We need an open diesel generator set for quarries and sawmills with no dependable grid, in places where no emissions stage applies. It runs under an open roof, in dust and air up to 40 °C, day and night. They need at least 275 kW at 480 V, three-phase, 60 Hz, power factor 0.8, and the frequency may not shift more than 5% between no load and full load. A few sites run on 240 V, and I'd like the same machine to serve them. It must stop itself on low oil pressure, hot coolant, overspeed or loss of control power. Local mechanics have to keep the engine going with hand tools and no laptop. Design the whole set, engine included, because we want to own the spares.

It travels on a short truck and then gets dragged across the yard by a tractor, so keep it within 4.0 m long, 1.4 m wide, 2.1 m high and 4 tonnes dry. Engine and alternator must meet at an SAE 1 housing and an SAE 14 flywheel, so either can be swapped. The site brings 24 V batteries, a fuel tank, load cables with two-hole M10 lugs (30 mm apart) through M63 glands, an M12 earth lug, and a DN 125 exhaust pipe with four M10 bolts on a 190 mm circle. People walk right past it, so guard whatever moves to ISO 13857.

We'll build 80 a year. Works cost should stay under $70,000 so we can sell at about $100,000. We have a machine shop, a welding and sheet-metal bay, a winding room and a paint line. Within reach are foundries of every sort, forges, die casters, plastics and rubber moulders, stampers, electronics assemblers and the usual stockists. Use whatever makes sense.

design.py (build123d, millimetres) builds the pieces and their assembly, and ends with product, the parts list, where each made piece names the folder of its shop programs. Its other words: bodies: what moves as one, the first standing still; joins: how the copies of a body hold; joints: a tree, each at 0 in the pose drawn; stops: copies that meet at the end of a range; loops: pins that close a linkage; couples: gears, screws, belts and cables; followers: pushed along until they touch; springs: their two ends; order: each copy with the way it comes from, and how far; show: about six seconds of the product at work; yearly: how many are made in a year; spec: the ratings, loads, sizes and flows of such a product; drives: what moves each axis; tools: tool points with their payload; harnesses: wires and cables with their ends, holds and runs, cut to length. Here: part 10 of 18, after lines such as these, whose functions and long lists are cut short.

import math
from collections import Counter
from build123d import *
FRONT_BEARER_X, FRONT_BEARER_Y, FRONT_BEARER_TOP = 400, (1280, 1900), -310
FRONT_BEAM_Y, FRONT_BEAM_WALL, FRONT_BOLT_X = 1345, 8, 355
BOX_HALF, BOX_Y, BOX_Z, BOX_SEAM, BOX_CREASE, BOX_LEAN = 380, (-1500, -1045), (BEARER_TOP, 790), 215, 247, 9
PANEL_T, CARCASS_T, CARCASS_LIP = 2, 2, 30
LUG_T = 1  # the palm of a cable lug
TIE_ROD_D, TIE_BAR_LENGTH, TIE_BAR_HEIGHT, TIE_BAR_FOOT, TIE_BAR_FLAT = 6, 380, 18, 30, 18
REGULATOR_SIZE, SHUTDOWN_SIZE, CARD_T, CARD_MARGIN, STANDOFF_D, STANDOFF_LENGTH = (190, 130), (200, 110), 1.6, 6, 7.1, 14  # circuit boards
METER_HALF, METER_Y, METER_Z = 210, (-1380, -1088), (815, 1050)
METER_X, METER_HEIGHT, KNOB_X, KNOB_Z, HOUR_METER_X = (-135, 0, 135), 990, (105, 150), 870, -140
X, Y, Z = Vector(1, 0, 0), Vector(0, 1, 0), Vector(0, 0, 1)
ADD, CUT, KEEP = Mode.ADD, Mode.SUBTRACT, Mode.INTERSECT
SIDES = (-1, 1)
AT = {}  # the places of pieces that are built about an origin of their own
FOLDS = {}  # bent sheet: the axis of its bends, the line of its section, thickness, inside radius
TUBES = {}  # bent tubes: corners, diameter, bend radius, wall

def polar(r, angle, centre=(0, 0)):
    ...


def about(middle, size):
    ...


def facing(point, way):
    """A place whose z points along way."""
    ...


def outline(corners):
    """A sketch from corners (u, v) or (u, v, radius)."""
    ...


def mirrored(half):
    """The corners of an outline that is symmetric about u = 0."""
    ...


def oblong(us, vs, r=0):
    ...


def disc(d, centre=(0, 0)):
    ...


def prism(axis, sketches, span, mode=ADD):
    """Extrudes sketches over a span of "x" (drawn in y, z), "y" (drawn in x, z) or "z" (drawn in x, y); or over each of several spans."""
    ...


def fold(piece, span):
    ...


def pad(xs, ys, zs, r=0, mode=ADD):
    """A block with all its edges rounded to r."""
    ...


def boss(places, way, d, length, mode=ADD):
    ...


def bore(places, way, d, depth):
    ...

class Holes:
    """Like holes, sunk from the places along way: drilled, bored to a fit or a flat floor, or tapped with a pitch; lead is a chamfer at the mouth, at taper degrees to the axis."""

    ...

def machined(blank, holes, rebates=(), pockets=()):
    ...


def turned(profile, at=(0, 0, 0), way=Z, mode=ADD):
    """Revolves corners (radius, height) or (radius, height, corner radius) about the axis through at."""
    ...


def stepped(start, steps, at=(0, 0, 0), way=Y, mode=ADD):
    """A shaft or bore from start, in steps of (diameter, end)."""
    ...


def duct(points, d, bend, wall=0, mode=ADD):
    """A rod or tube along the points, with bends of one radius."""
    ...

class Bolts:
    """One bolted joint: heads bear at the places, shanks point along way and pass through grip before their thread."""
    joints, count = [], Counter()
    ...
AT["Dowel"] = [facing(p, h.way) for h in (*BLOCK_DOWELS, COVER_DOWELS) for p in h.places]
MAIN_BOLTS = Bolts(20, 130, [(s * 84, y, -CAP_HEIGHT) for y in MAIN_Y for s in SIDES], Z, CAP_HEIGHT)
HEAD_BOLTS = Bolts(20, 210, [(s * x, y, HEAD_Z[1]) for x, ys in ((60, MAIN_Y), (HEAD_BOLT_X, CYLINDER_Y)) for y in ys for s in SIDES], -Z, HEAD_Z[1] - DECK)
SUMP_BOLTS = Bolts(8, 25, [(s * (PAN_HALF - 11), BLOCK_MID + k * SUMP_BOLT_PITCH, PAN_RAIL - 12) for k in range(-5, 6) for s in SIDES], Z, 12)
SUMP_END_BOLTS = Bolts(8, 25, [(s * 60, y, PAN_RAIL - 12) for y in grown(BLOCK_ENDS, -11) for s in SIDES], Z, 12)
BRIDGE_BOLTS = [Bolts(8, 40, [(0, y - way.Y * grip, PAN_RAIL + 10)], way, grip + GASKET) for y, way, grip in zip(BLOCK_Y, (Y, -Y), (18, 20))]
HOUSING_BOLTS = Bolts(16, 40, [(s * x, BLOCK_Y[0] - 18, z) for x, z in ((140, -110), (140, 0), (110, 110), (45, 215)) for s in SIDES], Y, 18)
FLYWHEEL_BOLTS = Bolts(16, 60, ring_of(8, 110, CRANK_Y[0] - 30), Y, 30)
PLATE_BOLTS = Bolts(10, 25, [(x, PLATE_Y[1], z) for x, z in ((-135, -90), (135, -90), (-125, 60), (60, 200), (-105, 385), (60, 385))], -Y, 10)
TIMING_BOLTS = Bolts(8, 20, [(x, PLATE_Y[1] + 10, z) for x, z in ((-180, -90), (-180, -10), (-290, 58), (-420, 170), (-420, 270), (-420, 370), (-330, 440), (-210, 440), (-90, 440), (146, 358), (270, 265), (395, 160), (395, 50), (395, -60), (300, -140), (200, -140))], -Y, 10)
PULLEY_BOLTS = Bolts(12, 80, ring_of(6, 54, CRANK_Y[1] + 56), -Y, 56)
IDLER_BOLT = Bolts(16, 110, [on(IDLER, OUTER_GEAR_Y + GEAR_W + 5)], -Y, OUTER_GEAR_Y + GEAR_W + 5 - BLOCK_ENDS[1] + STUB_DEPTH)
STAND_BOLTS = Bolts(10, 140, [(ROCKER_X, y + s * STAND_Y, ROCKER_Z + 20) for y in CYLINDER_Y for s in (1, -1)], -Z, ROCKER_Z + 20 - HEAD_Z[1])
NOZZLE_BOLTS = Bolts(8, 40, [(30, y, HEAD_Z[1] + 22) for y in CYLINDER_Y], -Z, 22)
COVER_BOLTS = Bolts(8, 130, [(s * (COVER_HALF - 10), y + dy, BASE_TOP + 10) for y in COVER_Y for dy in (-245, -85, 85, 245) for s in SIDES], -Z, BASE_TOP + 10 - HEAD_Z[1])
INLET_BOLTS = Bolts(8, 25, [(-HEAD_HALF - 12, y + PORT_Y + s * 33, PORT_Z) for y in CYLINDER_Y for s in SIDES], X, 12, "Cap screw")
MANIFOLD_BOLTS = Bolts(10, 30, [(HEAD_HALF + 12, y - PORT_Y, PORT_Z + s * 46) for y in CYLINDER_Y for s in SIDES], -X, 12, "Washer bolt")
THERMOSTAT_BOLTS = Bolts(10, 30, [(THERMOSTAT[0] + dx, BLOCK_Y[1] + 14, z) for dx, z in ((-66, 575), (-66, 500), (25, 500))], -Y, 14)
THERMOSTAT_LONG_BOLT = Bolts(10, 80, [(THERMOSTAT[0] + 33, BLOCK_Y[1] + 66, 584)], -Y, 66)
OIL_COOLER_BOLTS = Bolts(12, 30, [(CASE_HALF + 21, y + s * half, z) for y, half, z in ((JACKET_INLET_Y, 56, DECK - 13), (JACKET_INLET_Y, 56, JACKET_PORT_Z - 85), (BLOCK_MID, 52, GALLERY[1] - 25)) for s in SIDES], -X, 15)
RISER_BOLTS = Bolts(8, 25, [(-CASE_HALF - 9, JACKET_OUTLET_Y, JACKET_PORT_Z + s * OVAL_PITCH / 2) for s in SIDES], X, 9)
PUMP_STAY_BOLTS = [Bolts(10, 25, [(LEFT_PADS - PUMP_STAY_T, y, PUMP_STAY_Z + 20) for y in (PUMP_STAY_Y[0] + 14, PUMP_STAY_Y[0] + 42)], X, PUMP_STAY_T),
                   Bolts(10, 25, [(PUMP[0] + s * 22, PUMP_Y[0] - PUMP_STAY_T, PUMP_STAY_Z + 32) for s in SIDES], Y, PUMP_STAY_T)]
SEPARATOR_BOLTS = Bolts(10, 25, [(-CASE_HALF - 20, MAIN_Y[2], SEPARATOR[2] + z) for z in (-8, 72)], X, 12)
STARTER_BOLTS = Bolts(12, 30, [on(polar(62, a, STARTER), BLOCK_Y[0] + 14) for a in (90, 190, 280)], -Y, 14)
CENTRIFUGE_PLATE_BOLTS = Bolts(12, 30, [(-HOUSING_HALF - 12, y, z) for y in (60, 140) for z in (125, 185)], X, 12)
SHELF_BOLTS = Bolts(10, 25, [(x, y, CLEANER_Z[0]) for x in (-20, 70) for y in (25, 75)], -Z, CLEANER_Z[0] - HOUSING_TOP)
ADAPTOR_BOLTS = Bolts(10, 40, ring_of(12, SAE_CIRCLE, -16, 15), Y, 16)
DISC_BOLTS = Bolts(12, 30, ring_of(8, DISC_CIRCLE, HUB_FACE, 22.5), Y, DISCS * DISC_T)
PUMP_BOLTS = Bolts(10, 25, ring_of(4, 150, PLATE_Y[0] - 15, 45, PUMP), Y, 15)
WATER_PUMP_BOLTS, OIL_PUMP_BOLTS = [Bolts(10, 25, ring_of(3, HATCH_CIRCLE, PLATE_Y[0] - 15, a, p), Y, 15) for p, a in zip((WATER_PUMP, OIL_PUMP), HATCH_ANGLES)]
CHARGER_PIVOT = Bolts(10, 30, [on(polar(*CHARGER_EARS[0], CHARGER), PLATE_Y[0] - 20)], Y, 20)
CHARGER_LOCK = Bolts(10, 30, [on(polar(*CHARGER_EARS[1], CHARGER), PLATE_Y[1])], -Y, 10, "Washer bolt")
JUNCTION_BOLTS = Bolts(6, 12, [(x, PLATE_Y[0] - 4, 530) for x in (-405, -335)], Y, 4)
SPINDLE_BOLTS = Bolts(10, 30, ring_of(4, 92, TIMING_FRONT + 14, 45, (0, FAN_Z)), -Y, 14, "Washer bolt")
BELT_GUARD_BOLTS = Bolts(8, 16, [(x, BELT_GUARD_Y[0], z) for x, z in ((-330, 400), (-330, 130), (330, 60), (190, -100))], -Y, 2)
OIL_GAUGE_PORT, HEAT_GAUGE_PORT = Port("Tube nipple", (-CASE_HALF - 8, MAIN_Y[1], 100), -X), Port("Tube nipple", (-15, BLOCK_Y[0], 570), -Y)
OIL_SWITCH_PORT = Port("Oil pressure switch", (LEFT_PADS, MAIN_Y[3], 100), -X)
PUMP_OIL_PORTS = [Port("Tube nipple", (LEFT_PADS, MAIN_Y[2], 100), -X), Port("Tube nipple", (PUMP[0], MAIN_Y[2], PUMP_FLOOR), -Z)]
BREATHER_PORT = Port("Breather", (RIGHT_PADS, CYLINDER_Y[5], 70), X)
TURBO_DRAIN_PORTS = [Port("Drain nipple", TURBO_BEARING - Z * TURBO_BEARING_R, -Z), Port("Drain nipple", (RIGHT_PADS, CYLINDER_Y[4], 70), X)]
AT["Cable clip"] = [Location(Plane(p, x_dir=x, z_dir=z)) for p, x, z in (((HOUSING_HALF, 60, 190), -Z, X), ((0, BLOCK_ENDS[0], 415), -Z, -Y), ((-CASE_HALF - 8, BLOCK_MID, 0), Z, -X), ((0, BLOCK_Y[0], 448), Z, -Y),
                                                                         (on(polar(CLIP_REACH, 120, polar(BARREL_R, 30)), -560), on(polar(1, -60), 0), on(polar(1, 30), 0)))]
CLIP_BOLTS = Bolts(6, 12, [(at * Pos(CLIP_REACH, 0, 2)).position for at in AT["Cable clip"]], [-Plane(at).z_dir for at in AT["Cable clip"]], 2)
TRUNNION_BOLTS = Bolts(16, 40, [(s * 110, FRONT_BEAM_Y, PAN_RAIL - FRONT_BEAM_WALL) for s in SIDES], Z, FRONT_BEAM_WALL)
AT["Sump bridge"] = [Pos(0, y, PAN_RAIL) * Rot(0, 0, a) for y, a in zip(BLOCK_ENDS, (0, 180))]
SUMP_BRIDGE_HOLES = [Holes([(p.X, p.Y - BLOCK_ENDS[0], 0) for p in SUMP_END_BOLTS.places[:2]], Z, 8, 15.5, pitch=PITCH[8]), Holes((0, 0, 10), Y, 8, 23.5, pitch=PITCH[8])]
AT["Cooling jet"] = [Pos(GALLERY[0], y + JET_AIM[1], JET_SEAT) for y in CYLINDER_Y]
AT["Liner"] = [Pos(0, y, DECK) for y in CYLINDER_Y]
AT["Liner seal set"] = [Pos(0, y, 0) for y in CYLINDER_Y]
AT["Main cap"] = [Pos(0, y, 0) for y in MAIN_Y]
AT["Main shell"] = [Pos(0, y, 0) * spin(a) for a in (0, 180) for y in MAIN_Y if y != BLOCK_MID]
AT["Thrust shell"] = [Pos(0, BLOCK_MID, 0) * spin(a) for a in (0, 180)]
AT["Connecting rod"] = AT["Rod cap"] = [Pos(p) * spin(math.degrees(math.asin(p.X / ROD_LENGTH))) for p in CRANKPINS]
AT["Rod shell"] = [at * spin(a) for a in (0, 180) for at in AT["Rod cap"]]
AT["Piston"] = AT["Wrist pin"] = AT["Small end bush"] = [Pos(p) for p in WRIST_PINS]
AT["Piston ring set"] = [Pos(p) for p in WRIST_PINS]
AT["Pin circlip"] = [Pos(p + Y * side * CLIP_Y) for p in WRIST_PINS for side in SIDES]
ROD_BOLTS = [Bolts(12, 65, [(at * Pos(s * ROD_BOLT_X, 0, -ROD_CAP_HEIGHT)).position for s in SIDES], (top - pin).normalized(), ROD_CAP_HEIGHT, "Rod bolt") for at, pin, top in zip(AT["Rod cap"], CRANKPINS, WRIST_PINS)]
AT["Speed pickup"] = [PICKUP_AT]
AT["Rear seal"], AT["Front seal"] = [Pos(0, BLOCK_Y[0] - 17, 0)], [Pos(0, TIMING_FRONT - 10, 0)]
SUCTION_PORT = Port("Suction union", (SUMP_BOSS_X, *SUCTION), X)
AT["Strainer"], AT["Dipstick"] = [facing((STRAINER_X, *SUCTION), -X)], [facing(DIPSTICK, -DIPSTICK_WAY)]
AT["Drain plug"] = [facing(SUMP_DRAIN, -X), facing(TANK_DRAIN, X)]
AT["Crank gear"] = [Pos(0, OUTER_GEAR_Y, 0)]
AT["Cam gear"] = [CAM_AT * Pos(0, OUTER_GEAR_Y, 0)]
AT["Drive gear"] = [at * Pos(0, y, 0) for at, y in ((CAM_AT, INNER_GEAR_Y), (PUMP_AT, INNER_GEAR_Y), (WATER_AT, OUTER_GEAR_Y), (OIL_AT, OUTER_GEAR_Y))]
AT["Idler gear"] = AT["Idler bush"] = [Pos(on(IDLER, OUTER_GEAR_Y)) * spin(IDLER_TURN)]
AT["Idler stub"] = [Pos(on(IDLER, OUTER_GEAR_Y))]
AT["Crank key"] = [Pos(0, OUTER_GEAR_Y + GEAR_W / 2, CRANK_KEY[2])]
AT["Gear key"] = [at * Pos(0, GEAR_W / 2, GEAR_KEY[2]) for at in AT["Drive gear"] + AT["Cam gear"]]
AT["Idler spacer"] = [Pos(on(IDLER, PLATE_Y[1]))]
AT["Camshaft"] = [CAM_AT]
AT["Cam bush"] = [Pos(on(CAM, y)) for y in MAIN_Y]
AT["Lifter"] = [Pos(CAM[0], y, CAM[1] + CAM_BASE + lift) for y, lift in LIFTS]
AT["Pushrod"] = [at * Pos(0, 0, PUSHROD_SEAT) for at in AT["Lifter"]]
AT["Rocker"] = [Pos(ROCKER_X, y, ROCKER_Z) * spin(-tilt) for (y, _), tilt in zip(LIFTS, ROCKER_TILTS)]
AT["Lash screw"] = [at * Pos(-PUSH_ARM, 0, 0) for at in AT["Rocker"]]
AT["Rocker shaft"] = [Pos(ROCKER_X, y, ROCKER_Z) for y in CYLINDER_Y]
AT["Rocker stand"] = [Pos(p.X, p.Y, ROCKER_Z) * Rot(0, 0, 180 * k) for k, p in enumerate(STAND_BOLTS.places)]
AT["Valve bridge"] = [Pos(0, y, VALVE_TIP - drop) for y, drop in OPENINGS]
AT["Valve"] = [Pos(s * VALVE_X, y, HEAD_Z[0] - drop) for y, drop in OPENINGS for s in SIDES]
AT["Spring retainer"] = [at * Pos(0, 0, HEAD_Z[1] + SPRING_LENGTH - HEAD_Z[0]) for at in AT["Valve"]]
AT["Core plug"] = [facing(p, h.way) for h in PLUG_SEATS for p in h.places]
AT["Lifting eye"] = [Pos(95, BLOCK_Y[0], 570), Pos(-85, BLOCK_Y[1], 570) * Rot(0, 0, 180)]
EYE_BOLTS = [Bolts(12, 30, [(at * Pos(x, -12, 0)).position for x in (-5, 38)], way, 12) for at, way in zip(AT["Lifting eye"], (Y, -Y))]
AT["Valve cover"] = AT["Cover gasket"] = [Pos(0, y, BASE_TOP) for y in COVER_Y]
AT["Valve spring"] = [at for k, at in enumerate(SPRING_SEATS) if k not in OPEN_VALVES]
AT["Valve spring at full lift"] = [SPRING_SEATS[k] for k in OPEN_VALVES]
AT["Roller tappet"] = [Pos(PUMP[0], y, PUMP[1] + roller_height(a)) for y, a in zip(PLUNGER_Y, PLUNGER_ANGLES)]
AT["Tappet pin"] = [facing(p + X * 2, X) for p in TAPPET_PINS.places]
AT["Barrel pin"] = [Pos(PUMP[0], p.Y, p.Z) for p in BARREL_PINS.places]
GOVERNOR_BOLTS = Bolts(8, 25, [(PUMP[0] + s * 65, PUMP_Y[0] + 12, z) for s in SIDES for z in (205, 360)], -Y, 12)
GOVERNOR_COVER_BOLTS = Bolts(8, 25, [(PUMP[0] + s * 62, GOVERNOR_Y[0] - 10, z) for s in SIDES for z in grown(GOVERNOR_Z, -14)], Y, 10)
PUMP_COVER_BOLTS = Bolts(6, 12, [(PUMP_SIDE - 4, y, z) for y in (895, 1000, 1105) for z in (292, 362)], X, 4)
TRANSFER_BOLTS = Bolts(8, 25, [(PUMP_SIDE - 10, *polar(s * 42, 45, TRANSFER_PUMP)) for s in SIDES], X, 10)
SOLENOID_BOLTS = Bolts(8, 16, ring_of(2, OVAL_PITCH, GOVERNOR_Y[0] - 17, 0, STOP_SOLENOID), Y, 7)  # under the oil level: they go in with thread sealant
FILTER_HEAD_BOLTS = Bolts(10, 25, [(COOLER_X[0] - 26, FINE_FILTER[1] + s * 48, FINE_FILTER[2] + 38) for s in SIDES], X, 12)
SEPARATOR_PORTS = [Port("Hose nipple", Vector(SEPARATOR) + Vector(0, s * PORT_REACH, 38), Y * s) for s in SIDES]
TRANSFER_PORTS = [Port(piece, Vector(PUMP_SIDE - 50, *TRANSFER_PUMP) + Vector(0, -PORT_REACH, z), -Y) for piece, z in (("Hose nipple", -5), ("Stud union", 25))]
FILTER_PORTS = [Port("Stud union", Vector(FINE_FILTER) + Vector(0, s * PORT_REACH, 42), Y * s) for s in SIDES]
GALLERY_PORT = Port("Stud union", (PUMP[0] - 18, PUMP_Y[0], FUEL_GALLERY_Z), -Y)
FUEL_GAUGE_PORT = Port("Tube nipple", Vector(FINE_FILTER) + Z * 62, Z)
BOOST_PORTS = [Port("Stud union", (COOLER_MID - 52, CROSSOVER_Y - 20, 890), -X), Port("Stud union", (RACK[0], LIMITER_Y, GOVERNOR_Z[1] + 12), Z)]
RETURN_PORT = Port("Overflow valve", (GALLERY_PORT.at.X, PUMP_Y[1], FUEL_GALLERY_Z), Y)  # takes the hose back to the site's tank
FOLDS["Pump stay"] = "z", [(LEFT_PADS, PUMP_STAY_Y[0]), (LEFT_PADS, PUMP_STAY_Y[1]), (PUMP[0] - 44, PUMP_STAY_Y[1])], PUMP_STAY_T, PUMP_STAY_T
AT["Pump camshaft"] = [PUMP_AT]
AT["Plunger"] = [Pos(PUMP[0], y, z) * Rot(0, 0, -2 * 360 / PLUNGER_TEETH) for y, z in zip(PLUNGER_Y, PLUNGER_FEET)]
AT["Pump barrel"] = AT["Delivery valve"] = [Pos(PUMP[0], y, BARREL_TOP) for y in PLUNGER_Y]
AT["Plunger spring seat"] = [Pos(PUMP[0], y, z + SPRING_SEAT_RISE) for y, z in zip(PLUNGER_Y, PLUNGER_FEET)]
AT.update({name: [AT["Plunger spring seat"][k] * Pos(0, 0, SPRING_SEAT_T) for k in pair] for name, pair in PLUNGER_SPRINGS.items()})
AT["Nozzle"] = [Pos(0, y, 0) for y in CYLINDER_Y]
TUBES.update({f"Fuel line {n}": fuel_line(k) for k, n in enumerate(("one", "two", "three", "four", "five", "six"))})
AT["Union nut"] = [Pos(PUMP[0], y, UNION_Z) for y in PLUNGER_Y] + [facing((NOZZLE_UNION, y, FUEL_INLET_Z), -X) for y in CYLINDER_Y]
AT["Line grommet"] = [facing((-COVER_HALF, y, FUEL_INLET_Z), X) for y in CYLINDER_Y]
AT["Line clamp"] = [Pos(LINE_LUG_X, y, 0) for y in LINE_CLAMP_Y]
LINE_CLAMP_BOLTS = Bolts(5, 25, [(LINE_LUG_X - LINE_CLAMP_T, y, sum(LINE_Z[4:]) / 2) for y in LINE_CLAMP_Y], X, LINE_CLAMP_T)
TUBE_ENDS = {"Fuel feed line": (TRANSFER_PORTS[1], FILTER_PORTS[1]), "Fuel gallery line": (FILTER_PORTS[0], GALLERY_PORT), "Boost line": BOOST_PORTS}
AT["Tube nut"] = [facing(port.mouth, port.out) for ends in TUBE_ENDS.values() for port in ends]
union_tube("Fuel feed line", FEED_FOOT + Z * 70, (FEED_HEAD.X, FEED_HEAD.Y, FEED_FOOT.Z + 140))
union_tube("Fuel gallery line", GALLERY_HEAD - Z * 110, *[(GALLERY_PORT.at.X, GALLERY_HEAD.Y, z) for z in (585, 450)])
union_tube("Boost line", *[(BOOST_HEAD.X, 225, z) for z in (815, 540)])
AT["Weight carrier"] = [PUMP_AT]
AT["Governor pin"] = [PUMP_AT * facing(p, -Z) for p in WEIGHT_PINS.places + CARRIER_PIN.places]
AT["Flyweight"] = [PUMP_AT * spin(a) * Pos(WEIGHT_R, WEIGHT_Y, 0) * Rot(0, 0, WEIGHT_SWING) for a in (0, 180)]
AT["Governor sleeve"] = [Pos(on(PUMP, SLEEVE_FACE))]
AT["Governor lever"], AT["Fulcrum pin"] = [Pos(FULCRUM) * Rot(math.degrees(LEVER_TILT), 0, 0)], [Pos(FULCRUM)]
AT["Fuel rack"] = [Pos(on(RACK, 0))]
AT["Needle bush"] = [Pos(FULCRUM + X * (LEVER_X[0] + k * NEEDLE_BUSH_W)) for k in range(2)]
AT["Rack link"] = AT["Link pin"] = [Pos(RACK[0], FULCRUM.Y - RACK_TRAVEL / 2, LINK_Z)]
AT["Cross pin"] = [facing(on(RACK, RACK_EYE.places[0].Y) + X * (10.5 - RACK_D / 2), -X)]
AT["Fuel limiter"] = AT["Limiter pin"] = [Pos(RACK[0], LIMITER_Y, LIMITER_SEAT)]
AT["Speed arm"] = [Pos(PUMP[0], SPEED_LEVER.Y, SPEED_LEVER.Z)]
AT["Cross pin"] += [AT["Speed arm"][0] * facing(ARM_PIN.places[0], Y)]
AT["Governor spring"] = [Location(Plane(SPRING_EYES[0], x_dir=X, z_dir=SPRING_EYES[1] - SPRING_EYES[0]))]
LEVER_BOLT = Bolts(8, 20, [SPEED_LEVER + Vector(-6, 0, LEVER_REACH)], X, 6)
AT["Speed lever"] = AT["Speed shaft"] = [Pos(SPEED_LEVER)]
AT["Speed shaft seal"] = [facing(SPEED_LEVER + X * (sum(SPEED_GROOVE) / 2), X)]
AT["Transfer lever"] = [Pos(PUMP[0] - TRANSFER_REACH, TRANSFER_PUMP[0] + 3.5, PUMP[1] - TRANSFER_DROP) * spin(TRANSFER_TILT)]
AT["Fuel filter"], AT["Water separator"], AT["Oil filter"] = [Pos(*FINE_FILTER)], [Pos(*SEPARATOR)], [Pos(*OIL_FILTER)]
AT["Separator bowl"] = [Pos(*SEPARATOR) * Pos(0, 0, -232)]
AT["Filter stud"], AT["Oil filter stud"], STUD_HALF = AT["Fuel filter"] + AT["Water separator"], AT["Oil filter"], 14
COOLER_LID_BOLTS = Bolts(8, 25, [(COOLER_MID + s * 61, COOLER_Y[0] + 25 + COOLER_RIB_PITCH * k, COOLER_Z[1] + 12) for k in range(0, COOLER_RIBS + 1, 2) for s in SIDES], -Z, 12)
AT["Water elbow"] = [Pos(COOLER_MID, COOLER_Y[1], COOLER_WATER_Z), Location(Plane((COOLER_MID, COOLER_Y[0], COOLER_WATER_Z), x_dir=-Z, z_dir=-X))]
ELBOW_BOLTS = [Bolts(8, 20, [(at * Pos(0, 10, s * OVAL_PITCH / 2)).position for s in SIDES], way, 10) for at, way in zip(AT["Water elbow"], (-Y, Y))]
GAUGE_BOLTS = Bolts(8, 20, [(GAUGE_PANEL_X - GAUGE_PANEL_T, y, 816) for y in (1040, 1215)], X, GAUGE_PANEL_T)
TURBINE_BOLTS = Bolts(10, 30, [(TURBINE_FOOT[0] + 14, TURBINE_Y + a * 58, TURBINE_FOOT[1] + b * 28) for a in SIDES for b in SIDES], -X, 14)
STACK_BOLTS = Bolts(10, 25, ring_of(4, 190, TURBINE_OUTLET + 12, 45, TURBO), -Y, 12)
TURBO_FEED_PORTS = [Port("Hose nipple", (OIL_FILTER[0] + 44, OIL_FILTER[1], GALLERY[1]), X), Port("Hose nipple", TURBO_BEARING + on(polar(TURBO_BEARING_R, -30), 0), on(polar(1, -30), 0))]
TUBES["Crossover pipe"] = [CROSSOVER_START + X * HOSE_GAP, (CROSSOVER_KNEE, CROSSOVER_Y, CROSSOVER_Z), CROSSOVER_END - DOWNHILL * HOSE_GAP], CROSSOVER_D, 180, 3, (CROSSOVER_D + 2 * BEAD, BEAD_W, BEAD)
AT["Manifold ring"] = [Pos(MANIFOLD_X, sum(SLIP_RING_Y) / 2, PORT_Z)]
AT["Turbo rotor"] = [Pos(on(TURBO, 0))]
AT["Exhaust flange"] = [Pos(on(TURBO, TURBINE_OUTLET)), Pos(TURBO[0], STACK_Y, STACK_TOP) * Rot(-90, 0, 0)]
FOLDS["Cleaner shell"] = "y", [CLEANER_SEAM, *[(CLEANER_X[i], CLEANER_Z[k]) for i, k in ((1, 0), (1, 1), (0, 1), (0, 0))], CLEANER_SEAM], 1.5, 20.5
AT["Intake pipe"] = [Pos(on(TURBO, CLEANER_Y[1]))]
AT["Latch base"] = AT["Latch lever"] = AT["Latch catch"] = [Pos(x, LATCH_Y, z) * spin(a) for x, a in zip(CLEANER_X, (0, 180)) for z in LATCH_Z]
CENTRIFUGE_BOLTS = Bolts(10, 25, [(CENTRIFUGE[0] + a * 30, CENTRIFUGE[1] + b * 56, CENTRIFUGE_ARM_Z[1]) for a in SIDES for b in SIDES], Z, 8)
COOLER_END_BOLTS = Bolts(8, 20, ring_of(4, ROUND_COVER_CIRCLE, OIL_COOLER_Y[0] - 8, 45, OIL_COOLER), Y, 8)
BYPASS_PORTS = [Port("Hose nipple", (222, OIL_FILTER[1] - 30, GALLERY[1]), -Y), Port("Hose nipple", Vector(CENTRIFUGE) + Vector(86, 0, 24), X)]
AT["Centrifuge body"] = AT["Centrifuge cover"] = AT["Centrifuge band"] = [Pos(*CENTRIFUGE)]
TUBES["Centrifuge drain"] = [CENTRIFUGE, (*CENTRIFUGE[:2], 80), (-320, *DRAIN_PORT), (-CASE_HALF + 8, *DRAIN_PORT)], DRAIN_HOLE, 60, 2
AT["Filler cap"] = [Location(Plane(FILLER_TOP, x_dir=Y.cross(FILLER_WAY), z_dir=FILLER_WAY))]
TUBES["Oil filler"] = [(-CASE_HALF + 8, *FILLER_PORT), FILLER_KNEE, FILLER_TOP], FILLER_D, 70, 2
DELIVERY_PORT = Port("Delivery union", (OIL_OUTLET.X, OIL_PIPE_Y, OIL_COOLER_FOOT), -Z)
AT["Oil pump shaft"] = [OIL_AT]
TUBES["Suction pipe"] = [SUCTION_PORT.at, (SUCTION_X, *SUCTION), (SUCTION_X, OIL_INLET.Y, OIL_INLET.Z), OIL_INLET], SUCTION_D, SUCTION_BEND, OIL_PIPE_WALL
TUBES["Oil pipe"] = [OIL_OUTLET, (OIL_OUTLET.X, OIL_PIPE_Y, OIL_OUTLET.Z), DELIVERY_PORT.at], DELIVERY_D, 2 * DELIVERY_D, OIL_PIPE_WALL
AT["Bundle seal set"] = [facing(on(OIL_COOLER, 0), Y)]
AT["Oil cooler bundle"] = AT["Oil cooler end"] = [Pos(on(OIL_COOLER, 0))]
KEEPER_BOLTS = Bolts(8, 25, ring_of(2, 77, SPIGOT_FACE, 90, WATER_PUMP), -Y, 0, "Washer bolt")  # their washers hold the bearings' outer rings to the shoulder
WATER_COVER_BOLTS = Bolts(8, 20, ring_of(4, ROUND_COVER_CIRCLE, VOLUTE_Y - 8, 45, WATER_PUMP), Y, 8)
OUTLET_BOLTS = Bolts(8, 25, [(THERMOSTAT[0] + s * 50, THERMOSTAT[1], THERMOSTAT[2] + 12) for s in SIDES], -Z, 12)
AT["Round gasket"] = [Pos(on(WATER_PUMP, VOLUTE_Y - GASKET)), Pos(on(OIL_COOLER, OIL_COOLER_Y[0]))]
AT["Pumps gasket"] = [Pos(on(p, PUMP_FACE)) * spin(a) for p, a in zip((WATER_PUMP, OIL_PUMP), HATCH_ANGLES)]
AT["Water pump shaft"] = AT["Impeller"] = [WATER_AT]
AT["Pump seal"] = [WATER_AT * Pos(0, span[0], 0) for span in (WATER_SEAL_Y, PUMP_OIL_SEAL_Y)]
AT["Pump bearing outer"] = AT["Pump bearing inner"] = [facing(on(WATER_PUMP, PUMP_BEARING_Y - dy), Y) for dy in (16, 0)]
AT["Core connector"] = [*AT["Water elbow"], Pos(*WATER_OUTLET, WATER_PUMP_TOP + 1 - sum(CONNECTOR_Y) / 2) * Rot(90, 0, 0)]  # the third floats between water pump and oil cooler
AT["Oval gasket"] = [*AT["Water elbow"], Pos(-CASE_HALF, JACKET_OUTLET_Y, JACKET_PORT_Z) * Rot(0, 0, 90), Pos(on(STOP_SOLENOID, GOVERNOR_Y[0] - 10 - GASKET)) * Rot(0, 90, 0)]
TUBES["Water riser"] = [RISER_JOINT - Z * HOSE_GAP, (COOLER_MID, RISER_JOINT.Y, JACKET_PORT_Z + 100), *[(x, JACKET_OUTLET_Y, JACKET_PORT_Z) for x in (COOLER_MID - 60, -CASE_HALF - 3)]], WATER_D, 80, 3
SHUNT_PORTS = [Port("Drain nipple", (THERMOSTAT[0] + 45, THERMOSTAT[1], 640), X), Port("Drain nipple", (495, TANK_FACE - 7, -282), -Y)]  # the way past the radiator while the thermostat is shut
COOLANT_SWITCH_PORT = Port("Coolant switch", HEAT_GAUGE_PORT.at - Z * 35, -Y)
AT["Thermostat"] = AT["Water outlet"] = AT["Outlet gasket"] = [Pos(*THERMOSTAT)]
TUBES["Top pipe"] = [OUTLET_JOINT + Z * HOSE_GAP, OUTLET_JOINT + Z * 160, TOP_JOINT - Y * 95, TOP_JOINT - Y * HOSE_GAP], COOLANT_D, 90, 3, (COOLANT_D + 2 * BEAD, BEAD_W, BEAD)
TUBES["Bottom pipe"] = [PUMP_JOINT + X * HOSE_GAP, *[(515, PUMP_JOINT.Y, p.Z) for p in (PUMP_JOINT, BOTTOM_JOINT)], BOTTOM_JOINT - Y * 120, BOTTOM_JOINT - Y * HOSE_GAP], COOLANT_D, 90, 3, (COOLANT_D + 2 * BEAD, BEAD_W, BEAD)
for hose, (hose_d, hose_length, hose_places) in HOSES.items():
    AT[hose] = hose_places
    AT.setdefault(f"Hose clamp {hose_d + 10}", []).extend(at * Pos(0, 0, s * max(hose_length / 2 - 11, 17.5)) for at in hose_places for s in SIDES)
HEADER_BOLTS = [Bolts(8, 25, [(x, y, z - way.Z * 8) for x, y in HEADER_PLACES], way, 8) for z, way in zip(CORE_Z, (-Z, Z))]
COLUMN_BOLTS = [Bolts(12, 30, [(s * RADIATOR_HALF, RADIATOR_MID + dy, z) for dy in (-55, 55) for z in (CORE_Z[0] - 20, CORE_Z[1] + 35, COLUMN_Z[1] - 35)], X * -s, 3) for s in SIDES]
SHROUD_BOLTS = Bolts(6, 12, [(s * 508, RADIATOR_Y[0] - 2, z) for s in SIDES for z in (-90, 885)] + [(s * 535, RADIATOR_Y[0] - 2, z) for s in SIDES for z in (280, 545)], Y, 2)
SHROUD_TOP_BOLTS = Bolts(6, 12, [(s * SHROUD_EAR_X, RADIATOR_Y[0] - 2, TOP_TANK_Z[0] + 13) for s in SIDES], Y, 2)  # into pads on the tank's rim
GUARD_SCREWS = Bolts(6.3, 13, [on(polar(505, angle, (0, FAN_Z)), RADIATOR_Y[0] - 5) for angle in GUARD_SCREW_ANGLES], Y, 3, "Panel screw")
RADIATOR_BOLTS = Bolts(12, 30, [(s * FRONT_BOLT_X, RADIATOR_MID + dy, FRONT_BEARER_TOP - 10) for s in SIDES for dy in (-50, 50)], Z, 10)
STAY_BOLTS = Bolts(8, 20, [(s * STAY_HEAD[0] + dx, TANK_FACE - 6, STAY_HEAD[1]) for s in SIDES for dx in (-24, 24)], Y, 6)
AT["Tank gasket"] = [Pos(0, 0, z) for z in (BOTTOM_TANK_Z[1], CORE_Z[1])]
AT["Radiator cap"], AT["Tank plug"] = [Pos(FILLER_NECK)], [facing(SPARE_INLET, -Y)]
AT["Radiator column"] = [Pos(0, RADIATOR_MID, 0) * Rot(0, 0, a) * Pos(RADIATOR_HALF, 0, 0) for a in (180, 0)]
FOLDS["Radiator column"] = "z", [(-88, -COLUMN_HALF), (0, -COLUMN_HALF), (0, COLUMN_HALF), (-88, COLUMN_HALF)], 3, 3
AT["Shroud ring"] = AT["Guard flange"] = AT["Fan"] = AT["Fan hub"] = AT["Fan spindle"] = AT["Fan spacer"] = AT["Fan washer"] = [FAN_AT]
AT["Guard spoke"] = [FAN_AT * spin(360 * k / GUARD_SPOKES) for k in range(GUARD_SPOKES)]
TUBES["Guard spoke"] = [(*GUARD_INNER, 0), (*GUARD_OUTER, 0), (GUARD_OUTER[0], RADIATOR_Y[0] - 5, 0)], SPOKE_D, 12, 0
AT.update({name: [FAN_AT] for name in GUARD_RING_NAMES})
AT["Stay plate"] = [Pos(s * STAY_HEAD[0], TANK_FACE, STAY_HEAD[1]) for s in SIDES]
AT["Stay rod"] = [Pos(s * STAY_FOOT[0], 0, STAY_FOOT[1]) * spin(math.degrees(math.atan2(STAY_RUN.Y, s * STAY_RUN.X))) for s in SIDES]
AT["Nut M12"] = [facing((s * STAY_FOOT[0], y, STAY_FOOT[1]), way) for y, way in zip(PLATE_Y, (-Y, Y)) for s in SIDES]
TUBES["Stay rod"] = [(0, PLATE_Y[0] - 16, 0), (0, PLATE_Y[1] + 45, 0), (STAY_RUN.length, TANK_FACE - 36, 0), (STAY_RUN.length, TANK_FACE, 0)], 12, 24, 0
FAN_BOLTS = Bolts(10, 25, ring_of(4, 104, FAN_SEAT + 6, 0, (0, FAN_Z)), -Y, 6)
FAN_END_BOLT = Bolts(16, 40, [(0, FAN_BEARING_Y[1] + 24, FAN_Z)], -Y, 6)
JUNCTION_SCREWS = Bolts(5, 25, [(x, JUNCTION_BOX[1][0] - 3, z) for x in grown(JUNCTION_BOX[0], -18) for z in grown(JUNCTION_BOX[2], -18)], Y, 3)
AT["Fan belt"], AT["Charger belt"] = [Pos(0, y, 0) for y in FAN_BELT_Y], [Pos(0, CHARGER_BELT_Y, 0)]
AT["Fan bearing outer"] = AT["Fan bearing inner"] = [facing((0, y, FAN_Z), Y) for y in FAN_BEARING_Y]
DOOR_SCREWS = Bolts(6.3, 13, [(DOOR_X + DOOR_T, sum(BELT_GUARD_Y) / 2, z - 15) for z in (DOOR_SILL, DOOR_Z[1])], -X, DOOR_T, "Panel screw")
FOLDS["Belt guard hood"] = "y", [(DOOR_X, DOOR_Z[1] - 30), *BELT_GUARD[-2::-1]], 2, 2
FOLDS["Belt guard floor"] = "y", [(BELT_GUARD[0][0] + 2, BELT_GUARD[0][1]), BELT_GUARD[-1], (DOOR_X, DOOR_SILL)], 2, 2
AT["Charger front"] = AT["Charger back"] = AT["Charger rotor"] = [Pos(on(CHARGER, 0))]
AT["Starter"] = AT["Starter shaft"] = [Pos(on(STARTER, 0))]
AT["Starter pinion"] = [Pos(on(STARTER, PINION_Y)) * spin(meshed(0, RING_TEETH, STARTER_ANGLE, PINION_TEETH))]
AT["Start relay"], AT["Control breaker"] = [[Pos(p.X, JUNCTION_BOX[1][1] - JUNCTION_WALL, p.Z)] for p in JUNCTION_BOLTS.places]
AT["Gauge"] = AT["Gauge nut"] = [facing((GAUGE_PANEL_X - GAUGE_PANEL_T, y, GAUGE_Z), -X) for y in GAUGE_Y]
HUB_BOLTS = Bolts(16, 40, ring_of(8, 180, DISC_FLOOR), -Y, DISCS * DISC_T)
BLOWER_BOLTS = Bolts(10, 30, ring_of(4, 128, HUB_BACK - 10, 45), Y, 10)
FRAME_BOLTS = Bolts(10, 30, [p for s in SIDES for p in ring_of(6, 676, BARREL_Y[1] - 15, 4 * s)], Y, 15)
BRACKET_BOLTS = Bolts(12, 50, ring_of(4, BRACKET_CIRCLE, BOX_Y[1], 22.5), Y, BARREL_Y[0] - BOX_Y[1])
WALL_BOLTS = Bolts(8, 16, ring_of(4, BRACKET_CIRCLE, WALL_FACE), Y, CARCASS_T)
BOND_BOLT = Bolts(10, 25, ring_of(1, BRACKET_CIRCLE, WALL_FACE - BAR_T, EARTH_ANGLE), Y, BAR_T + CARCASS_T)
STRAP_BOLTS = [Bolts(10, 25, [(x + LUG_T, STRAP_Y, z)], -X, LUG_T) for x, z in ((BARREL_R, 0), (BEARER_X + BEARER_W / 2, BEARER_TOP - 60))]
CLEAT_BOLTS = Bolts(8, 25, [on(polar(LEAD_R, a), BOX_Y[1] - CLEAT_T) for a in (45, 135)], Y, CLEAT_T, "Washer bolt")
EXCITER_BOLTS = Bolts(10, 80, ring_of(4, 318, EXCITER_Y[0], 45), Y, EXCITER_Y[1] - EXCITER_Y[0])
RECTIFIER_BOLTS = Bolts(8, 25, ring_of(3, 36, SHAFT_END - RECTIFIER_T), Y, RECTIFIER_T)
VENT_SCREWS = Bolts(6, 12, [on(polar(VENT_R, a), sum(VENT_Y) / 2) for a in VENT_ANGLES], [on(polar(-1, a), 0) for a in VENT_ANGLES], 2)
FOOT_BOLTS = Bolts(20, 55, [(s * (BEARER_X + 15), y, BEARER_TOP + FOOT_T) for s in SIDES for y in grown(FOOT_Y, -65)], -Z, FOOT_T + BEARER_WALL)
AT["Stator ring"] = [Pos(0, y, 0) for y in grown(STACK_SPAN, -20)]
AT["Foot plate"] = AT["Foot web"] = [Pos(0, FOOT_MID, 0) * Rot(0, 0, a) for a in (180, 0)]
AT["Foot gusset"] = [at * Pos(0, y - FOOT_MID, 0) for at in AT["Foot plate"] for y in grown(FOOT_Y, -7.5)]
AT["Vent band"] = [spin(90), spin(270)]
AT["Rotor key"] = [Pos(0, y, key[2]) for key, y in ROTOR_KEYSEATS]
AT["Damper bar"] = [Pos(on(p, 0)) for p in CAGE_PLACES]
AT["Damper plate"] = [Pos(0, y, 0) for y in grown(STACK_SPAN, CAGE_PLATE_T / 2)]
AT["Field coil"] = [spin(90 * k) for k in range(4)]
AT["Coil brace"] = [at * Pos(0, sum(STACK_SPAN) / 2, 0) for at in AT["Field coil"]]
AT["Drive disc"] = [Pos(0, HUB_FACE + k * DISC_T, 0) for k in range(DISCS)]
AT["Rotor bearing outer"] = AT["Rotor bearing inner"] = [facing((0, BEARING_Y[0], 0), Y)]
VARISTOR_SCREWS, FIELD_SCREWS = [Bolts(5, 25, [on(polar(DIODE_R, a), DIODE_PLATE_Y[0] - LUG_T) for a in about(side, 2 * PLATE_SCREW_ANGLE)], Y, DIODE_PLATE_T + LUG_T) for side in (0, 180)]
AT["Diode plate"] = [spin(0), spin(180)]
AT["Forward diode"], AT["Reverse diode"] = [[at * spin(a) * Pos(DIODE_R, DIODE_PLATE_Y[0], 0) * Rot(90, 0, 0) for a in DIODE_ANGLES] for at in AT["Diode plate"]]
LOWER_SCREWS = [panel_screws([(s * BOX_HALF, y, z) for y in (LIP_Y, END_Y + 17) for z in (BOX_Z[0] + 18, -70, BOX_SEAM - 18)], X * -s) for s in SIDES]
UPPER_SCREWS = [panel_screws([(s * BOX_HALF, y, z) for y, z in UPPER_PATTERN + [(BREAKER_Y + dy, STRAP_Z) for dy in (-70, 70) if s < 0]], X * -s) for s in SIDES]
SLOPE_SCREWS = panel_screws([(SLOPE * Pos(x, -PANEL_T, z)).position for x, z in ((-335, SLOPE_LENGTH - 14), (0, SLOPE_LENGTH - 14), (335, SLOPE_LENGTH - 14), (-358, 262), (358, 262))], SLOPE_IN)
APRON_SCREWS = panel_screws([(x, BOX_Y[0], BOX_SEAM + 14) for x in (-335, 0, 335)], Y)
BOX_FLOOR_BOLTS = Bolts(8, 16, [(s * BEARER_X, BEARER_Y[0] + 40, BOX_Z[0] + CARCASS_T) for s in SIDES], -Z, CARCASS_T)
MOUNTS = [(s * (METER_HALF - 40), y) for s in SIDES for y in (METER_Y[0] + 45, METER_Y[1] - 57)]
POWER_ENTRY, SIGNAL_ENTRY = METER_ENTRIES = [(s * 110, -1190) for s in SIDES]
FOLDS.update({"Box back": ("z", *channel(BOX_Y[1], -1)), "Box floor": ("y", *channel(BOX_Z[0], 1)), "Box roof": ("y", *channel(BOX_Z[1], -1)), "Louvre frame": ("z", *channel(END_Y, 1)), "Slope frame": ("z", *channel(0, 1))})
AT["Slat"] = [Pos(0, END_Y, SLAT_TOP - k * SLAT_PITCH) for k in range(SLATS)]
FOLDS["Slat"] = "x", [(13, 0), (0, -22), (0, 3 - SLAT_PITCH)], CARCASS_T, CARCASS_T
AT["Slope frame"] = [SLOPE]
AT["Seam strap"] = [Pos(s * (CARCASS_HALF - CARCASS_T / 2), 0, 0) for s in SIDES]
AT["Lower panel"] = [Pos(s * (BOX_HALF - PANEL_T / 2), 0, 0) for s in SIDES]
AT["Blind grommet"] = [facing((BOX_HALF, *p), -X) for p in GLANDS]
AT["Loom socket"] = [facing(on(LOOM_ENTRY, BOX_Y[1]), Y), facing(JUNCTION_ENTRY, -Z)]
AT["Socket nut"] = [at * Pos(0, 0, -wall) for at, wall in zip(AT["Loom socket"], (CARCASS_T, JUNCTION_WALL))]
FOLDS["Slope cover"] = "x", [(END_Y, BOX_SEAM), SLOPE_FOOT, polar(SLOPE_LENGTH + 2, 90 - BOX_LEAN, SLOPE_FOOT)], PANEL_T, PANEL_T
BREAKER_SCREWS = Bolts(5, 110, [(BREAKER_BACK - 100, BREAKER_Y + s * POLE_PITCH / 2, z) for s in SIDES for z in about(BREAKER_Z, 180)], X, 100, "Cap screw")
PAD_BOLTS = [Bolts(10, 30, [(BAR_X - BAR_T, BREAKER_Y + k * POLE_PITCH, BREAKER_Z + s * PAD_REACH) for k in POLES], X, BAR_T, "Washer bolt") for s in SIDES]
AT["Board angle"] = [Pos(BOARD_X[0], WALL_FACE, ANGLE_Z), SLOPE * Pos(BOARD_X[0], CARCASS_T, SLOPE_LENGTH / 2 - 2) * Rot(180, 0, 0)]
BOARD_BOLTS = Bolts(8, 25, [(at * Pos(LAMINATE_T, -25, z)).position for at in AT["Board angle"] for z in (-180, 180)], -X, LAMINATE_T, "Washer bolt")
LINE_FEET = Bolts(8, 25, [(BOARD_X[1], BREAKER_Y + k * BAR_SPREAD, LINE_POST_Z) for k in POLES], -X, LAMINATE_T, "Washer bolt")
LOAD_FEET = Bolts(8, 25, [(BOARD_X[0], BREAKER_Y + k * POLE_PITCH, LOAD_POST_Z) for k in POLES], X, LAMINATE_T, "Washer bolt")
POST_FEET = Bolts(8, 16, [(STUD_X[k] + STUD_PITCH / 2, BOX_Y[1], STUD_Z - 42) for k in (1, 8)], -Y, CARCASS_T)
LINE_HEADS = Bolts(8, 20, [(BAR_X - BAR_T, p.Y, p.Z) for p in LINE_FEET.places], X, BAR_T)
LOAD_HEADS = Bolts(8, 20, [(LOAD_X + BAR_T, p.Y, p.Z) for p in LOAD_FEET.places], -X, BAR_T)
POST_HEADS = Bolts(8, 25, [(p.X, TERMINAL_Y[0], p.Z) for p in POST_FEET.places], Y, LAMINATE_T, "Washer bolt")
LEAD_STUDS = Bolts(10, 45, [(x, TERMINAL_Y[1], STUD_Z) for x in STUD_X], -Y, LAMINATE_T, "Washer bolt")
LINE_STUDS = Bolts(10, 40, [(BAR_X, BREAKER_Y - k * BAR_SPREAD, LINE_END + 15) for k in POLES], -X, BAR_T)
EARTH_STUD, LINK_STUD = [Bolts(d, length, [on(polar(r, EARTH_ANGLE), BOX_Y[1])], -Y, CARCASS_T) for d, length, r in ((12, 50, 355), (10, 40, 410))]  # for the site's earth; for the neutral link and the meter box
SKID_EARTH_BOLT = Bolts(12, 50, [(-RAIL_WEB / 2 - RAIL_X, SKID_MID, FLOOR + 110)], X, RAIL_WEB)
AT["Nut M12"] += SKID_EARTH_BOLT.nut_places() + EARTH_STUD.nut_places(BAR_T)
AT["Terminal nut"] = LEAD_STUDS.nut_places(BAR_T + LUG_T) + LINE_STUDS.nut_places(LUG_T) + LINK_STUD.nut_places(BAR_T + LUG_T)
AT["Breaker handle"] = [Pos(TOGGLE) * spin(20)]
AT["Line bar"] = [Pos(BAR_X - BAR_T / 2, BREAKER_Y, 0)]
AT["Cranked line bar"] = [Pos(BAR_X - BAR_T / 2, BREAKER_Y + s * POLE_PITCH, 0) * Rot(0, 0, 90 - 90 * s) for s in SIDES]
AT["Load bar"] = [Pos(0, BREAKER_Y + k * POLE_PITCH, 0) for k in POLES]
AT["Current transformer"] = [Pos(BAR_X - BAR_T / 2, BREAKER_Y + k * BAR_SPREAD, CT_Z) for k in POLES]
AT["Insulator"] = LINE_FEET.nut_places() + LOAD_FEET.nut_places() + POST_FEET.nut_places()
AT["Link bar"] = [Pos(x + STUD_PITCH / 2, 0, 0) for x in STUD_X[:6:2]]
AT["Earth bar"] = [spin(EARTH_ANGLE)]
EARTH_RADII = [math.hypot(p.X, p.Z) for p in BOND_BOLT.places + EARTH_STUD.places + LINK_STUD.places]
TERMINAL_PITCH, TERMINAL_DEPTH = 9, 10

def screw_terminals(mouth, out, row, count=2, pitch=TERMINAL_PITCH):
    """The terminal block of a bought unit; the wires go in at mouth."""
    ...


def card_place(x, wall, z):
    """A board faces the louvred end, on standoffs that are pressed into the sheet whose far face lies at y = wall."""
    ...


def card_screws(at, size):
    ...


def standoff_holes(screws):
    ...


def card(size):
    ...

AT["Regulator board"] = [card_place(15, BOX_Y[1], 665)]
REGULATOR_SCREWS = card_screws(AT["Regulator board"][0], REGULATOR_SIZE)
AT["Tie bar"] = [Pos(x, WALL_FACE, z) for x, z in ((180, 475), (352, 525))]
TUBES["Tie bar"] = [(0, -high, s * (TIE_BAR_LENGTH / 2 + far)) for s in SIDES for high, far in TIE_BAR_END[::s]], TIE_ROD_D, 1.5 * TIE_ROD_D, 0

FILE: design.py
def make_tie_bar():  # its feet are pressed flat for spot welding
    d, end = TIE_ROD_D, TIE_BAR_LENGTH / 2 + TIE_BAR_HEIGHT + TIE_BAR_FOOT
    palm, heel = oblong(about(0, 1.96 * d), (-0.4 * d, 0)), end - TIE_BAR_FLAT
    with BuildPart() as bar:
        duct(*TUBES["Tie bar"])
        for s in SIDES:
            pad((-d, d), (-2 * d, d), (s * (heel - 1.2 * d), s * end), mode=CUT)
            prism("z", palm, (s * heel, s * end))
            loft([Pos(0, 0, s * heel) * palm.face(), Pos(0, -d / 2, s * (heel - 1.2 * d)) * disc(d).face()])
    return bar.part


# ======================================================================== Meter box

METER_T, METER_EAVES = 1.5, 10  # the hood lies on the tray's front and back and overhangs both
METER_FACE, TRAY_HALF = METER_Y[0] + METER_EAVES, METER_HALF - METER_T
HOOD_SCREWS = [Bolts(6.3, 13, [(s * METER_HALF, y, z) for y in (METER_FACE + 22, METER_Y[1] - 18) for z in (METER_Z[0] + 65, METER_Z[1] - 25)], X * -s, METER_T, "Panel screw") for s in SIDES]
AT["Rubber mount"] = [Pos(*p, BOX_Z[1]) for p in MOUNTS]
AT["Nut M8"] = [facing((*p, z), way) for z, way in ((BOX_Z[1] - CARCASS_T, -Z), (METER_Z[0] + METER_T, Z)) for p in MOUNTS]
AT["Cable boot"] = [Pos(*p, BOX_Z[1]) for p in METER_ENTRIES]
AT["Shutdown board"] = [card_place(20, METER_Y[1], 965)]
SHUTDOWN_SCREWS = card_screws(AT["Shutdown board"][0], SHUTDOWN_SIZE)
AT["Standoff"] = [facing(p + Y * (CARD_T + STANDOFF_LENGTH), -Y) for p in REGULATOR_SCREWS.places + SHUTDOWN_SCREWS.places]
TRAY_STUD = Vector(30, SIGNAL_ENTRY[1], METER_Z[0])  # earths the meter box across its rubber mounts
AT["Tray stud"], AT["Nut M6"] = [Pos(TRAY_STUD)], [Pos(TRAY_STUD + Z * (METER_T + LUG_T))]
STOP_BUTTON, BUTTON_TRAVEL, BUTTON_DEPTH = (sum(METER_Y) / 2, METER_Z[0] + 50), 5, 47  # in the right end


def make_shutdown_board():
    return card(SHUTDOWN_SIZE)


def make_tray_stud():
    with BuildPart() as stud:
        boss((0, 0, 0), Z, 6, 12)
    return stud.part


def make_cable_boot():  # keeps rain out of the terminal box where the wires cross to the meter box
    gap = METER_Z[0] - BOX_Z[1]
    with BuildPart() as boot:
        stepped(-CARCASS_T - 2, [(34, -CARCASS_T), (32, 0), (38, 3), (30, gap - 3), (38, gap), (32, gap + METER_T), (34, gap + METER_T + 2)], way=Z)
        bore((0, 0, -10), Z, 25, gap + 20)
    return boot.part


def make_rubber_mount():
    with BuildPart() as mount:
        stepped(-12, [(8, 0), (30, METER_Z[0] - BOX_Z[1]), (8, 37)], way=Z)
    return mount.part


FOLDS["Meter tray"] = "x", [(METER_FACE, METER_Z[1] - METER_T), (METER_FACE, METER_Z[0]), (METER_Y[1], METER_Z[0]), (METER_Y[1], METER_Z[1] - METER_T)], METER_T, METER_T
FOLDS["Meter hood"] = "y", mirrored([(METER_HALF, z) for z in METER_Z]), METER_T, METER_T


def make_meter_tray():  # cut-outs 92 for 96 meters, holes 22.5 for 22 mm devices
    low = METER_Z[0]
    with BuildPart() as tray:
        fold("Meter tray", about(0, 2 * TRAY_HALF - 2 * METER_T))
        prism("y", [oblong(about(x, 92), about(METER_HEIGHT, 92)) for x in METER_X] + [disc(22.5, (x, KNOB_Z)) for x in KNOB_X] + [oblong(about(HOUR_METER_X, 92), about(KNOB_Z, 45))], (METER_FACE, METER_FACE + METER_T), CUT)
        prism("z", [disc(9, p) for p in MOUNTS] + [disc(32, p) for p in METER_ENTRIES], (low, low + METER_T), CUT)
        bore(TRAY_STUD, Z, 6, METER_T)
        bore([(s * 60, METER_Y[1] - 30, low) for s in SIDES], Z, 5, METER_T)  # it breathes and drains through its floor
        standoff_holes(SHUTDOWN_SCREWS)
    return tray.part


AT["Meter end"], AT["Button end"] = [[Pos(s * (TRAY_HALF - METER_T / 2), 0, 0)] for s in SIDES]


def make_meter_end():
    with BuildPart() as end:
        prism("x", oblong((METER_FACE, METER_Y[1]), (METER_Z[0], METER_Z[1] - 4), 3), about(0, METER_T))
        HOOD_SCREWS[0].tap(AT["Meter end"][0])
    return end.part


def make_button_end():  # hole 22.3 for a 22 mm device
    return machined(make_meter_end(), [Holes((-METER_T / 2, *STOP_BUTTON), X, 22.3, METER_T)])


TIE_ROD = (METER_FACE + 110, 935)


def make_tie_rod():
    with BuildPart() as rod:
        prism("x", disc(TIE_ROD_D, TIE_ROD), about(0, 2 * TRAY_HALF - 2 * METER_T))
    return rod.part


def make_meter_hood():
    y, z = STOP_BUTTON
    with BuildPart() as hood:
        fold("Meter hood", (METER_Y[0], METER_Y[1] + METER_EAVES))
        prism("x", disc(31, STOP_BUTTON) + oblong(about(y, 31), (METER_Z[0], z)), (TRAY_HALF, METER_HALF), CUT)  # passes the stop button
        for joint in HOOD_SCREWS:
            joint.clear()
    return hood.part


CASE_DEPTH, DEVICE_DEPTH = 55, 45


def panel_case(high, cutout):
    """A 96 wide instrument: bezel before the panel, case and two spring catches behind it."""
    prism("y", oblong((-48, 48), about(0, high), 4), (-6, 0))
    prism("y", oblong(about(0, 91.6), about(0, cutout - 0.4)), (0, CASE_DEPTH))
    screw_terminals((0, CASE_DEPTH + TERMINAL_DEPTH, 0), Y, X)
    prism("z", [outline([(s * 45, METER_T), (s * 46.5, METER_T), (s * 45, 12)]) for s in SIDES], (-8, 8))


AT["Meter"] = AT["Meter dial"] = [Pos(x, METER_FACE, METER_HEIGHT) for x in METER_X]
AT["Hour meter"] = [Pos(HOUR_METER_X, METER_FACE, KNOB_Z)]


def make_meter():
    with BuildPart() as meter:
        panel_case(104, 92)
        prism("y", oblong((-48, 48), (-52, 52), 4) - oblong((-45.5, 45.5), (-44, 49.5), 8), (-14, -6))
        prism("y", outline(mirrored([(28, -48), (24, -4, 5)])), (-16, -6))
        prism("y", Pos(0, -14) * Rot(0, 0, 35) * oblong((-0.8, 0.8), (0, 52)), (-15, -14))
    return meter.part


def make_meter_dial():
    with BuildPart() as dial:
        prism("y", oblong((-45.5, 45.5), (-44, 49.5), 8) - outline(mirrored([(28, -48), (24, -4, 5)])), (-14, -6))
        prism("y", [Pos(0, -14) * Rot(0, 0, a) * oblong((-0.5, 0.5), (48, 56)) for a in range(-40, 41, 10)], (-14, -13.7), CUT)
    return dial.part


def make_hour_meter():
    with BuildPart() as meter:
        panel_case(56, 45)
        prism("y", oblong((-34, 34), (-4, 16), 2), (-6, -5), CUT)
    return meter.part


AT["Start switch"] = AT["Start knob"] = [Location(Plane((KNOB_X[0], METER_FACE, KNOB_Z), X, -Y))]
AT["Voltage trimmer"] = AT["Voltage knob"] = [Location(Plane((KNOB_X[1], METER_FACE, KNOB_Z), X, -Y))]
AT["Panel nut"] = AT["Start switch"] + AT["Voltage trimmer"]


DEVICE_PITCH = 5


def make_panel_device(terminals):
    with BuildPart() as device:
        stepped(-DEVICE_DEPTH, [(22, 0), (30, 4)], way=Z)
        screw_terminals((0, 0, -DEVICE_DEPTH - TERMINAL_DEPTH), -Z, X, terminals, DEVICE_PITCH)
        stepped(-10.1, [(12, -4.9), (6.1, 4)], way=Z, mode=CUT)
    return device.part


def make_knob():
    with BuildPart() as knob:
        stepped(-10, [(11.9, -5), (6, 4.2), (26, 12)], way=Z)
        pad((-13, 13), (-4, 4), (10, 26), 2)
    return knob.part


BUTTON_D, BUTTON_NECK, BUTTON_COLLAR_D, BUTTON_COLLAR, BUTTON_STEM_R, BUTTON_PANEL = 22, 13, 29.5, 11, 9.02, 2
BUTTON_HEAD_D, BUTTON_HEAD, BUTTON_RISE, BUTTON_NUT_D, BUTTON_NUT, CONTACT_BLOCK = 40, 19, 39, 29, 6, (9.7, 38)
AT["Stop button"] = AT["Stop button head"] = AT["Stop button contacts"] = [Location(Plane((TRAY_HALF, *STOP_BUTTON), -Z, X))]
AT["Stop button nut"] = [AT["Stop button"][0] * Pos(0, 0, BUTTON_PANEL - METER_T)]


def make_stop_button():
    with BuildPart() as body:
        turned([(0, -BUTTON_NECK), (BUTTON_D / 2, -BUTTON_NECK), (BUTTON_D / 2, 0), (BUTTON_COLLAR_D / 2, 0), (BUTTON_COLLAR_D / 2, BUTTON_COLLAR, 1.2), (0, BUTTON_COLLAR)])
        bore((0, 0, BUTTON_COLLAR), -Z, 2 * BUTTON_STEM_R + 0.3, BUTTON_TRAVEL + 1)
    return body.part


def make_stop_button_head():
    with BuildPart() as head:
        foot, rim = BUTTON_COLLAR - 0.8, BUTTON_RISE - BUTTON_HEAD
        turned([(0, foot), (BUTTON_STEM_R, foot), (BUTTON_STEM_R, rim), (BUTTON_HEAD_D / 2, rim, 1.5), (BUTTON_HEAD_D / 2, BUTTON_RISE, BUTTON_HEAD / 2), (0, BUTTON_RISE)])
        with BuildSketch(Plane.XY.offset(BUTTON_RISE)):  # arrows that show the way to turn
            for a in (0, 120, 240):
                SlotArc(CenterArc((0, 0), 7.6, a, 60), 1.4)
                with Locations(Pos(*polar(7.6, a)) * Rot(0, 0, a + 30)):
                    RegularPolygon(2.8, 3)
        extrude(amount=-0.7, mode=CUT)
    return head.part


def make_stop_button_nut():
    with BuildPart() as nut:
        with Locations((0, 0, -BUTTON_PANEL - BUTTON_NUT / 2)):
            Cylinder(BUTTON_NUT_D / 2, BUTTON_NUT)
            with PolarLocations(BUTTON_NUT_D / 2, 12):
                Cylinder(1.45, BUTTON_NUT, mode=CUT)
            Cylinder(BUTTON_D / 2, BUTTON_NUT, mode=CUT)
    return nut.part


def make_stop_button_contacts():
    wide, long = CONTACT_BLOCK
    with BuildPart() as contacts:
        prism("z", oblong(about(0, BUTTON_COLLAR_D), about(0, BUTTON_COLLAR_D), 2), (-BUTTON_NECK - 6, -BUTTON_NECK))
        pad(about(0, wide), about(0, long), (-BUTTON_DEPTH, -BUTTON_NECK - 6))
        for s in SIDES:
            screw = s * (long / 2 - 5)
            pad(about(0, 4.5), about(s * long / 2, 12), about(8 - BUTTON_DEPTH, 4.5), mode=CUT)
            bore((0, screw, -BUTTON_DEPTH), Z, 6.5, 3)
            prism("z", disc(5.5, (0, screw)), about(2.2 - BUTTON_DEPTH, 2.4))
            pad(about(0, 5.5), about(screw, 1), about(1 - BUTTON_DEPTH, 1.6), mode=CUT)
    return contacts.part


# ======================================================================== Skid

BEAM_BOLTS = Bolts(16, 40, [(s * FRONT_BOLT_X, FRONT_BEAM_Y, FRONT_BEARER_TOP - 10) for s in SIDES], Z, 18)
AT["Nut M16"] = BEAM_BOLTS.nut_places()
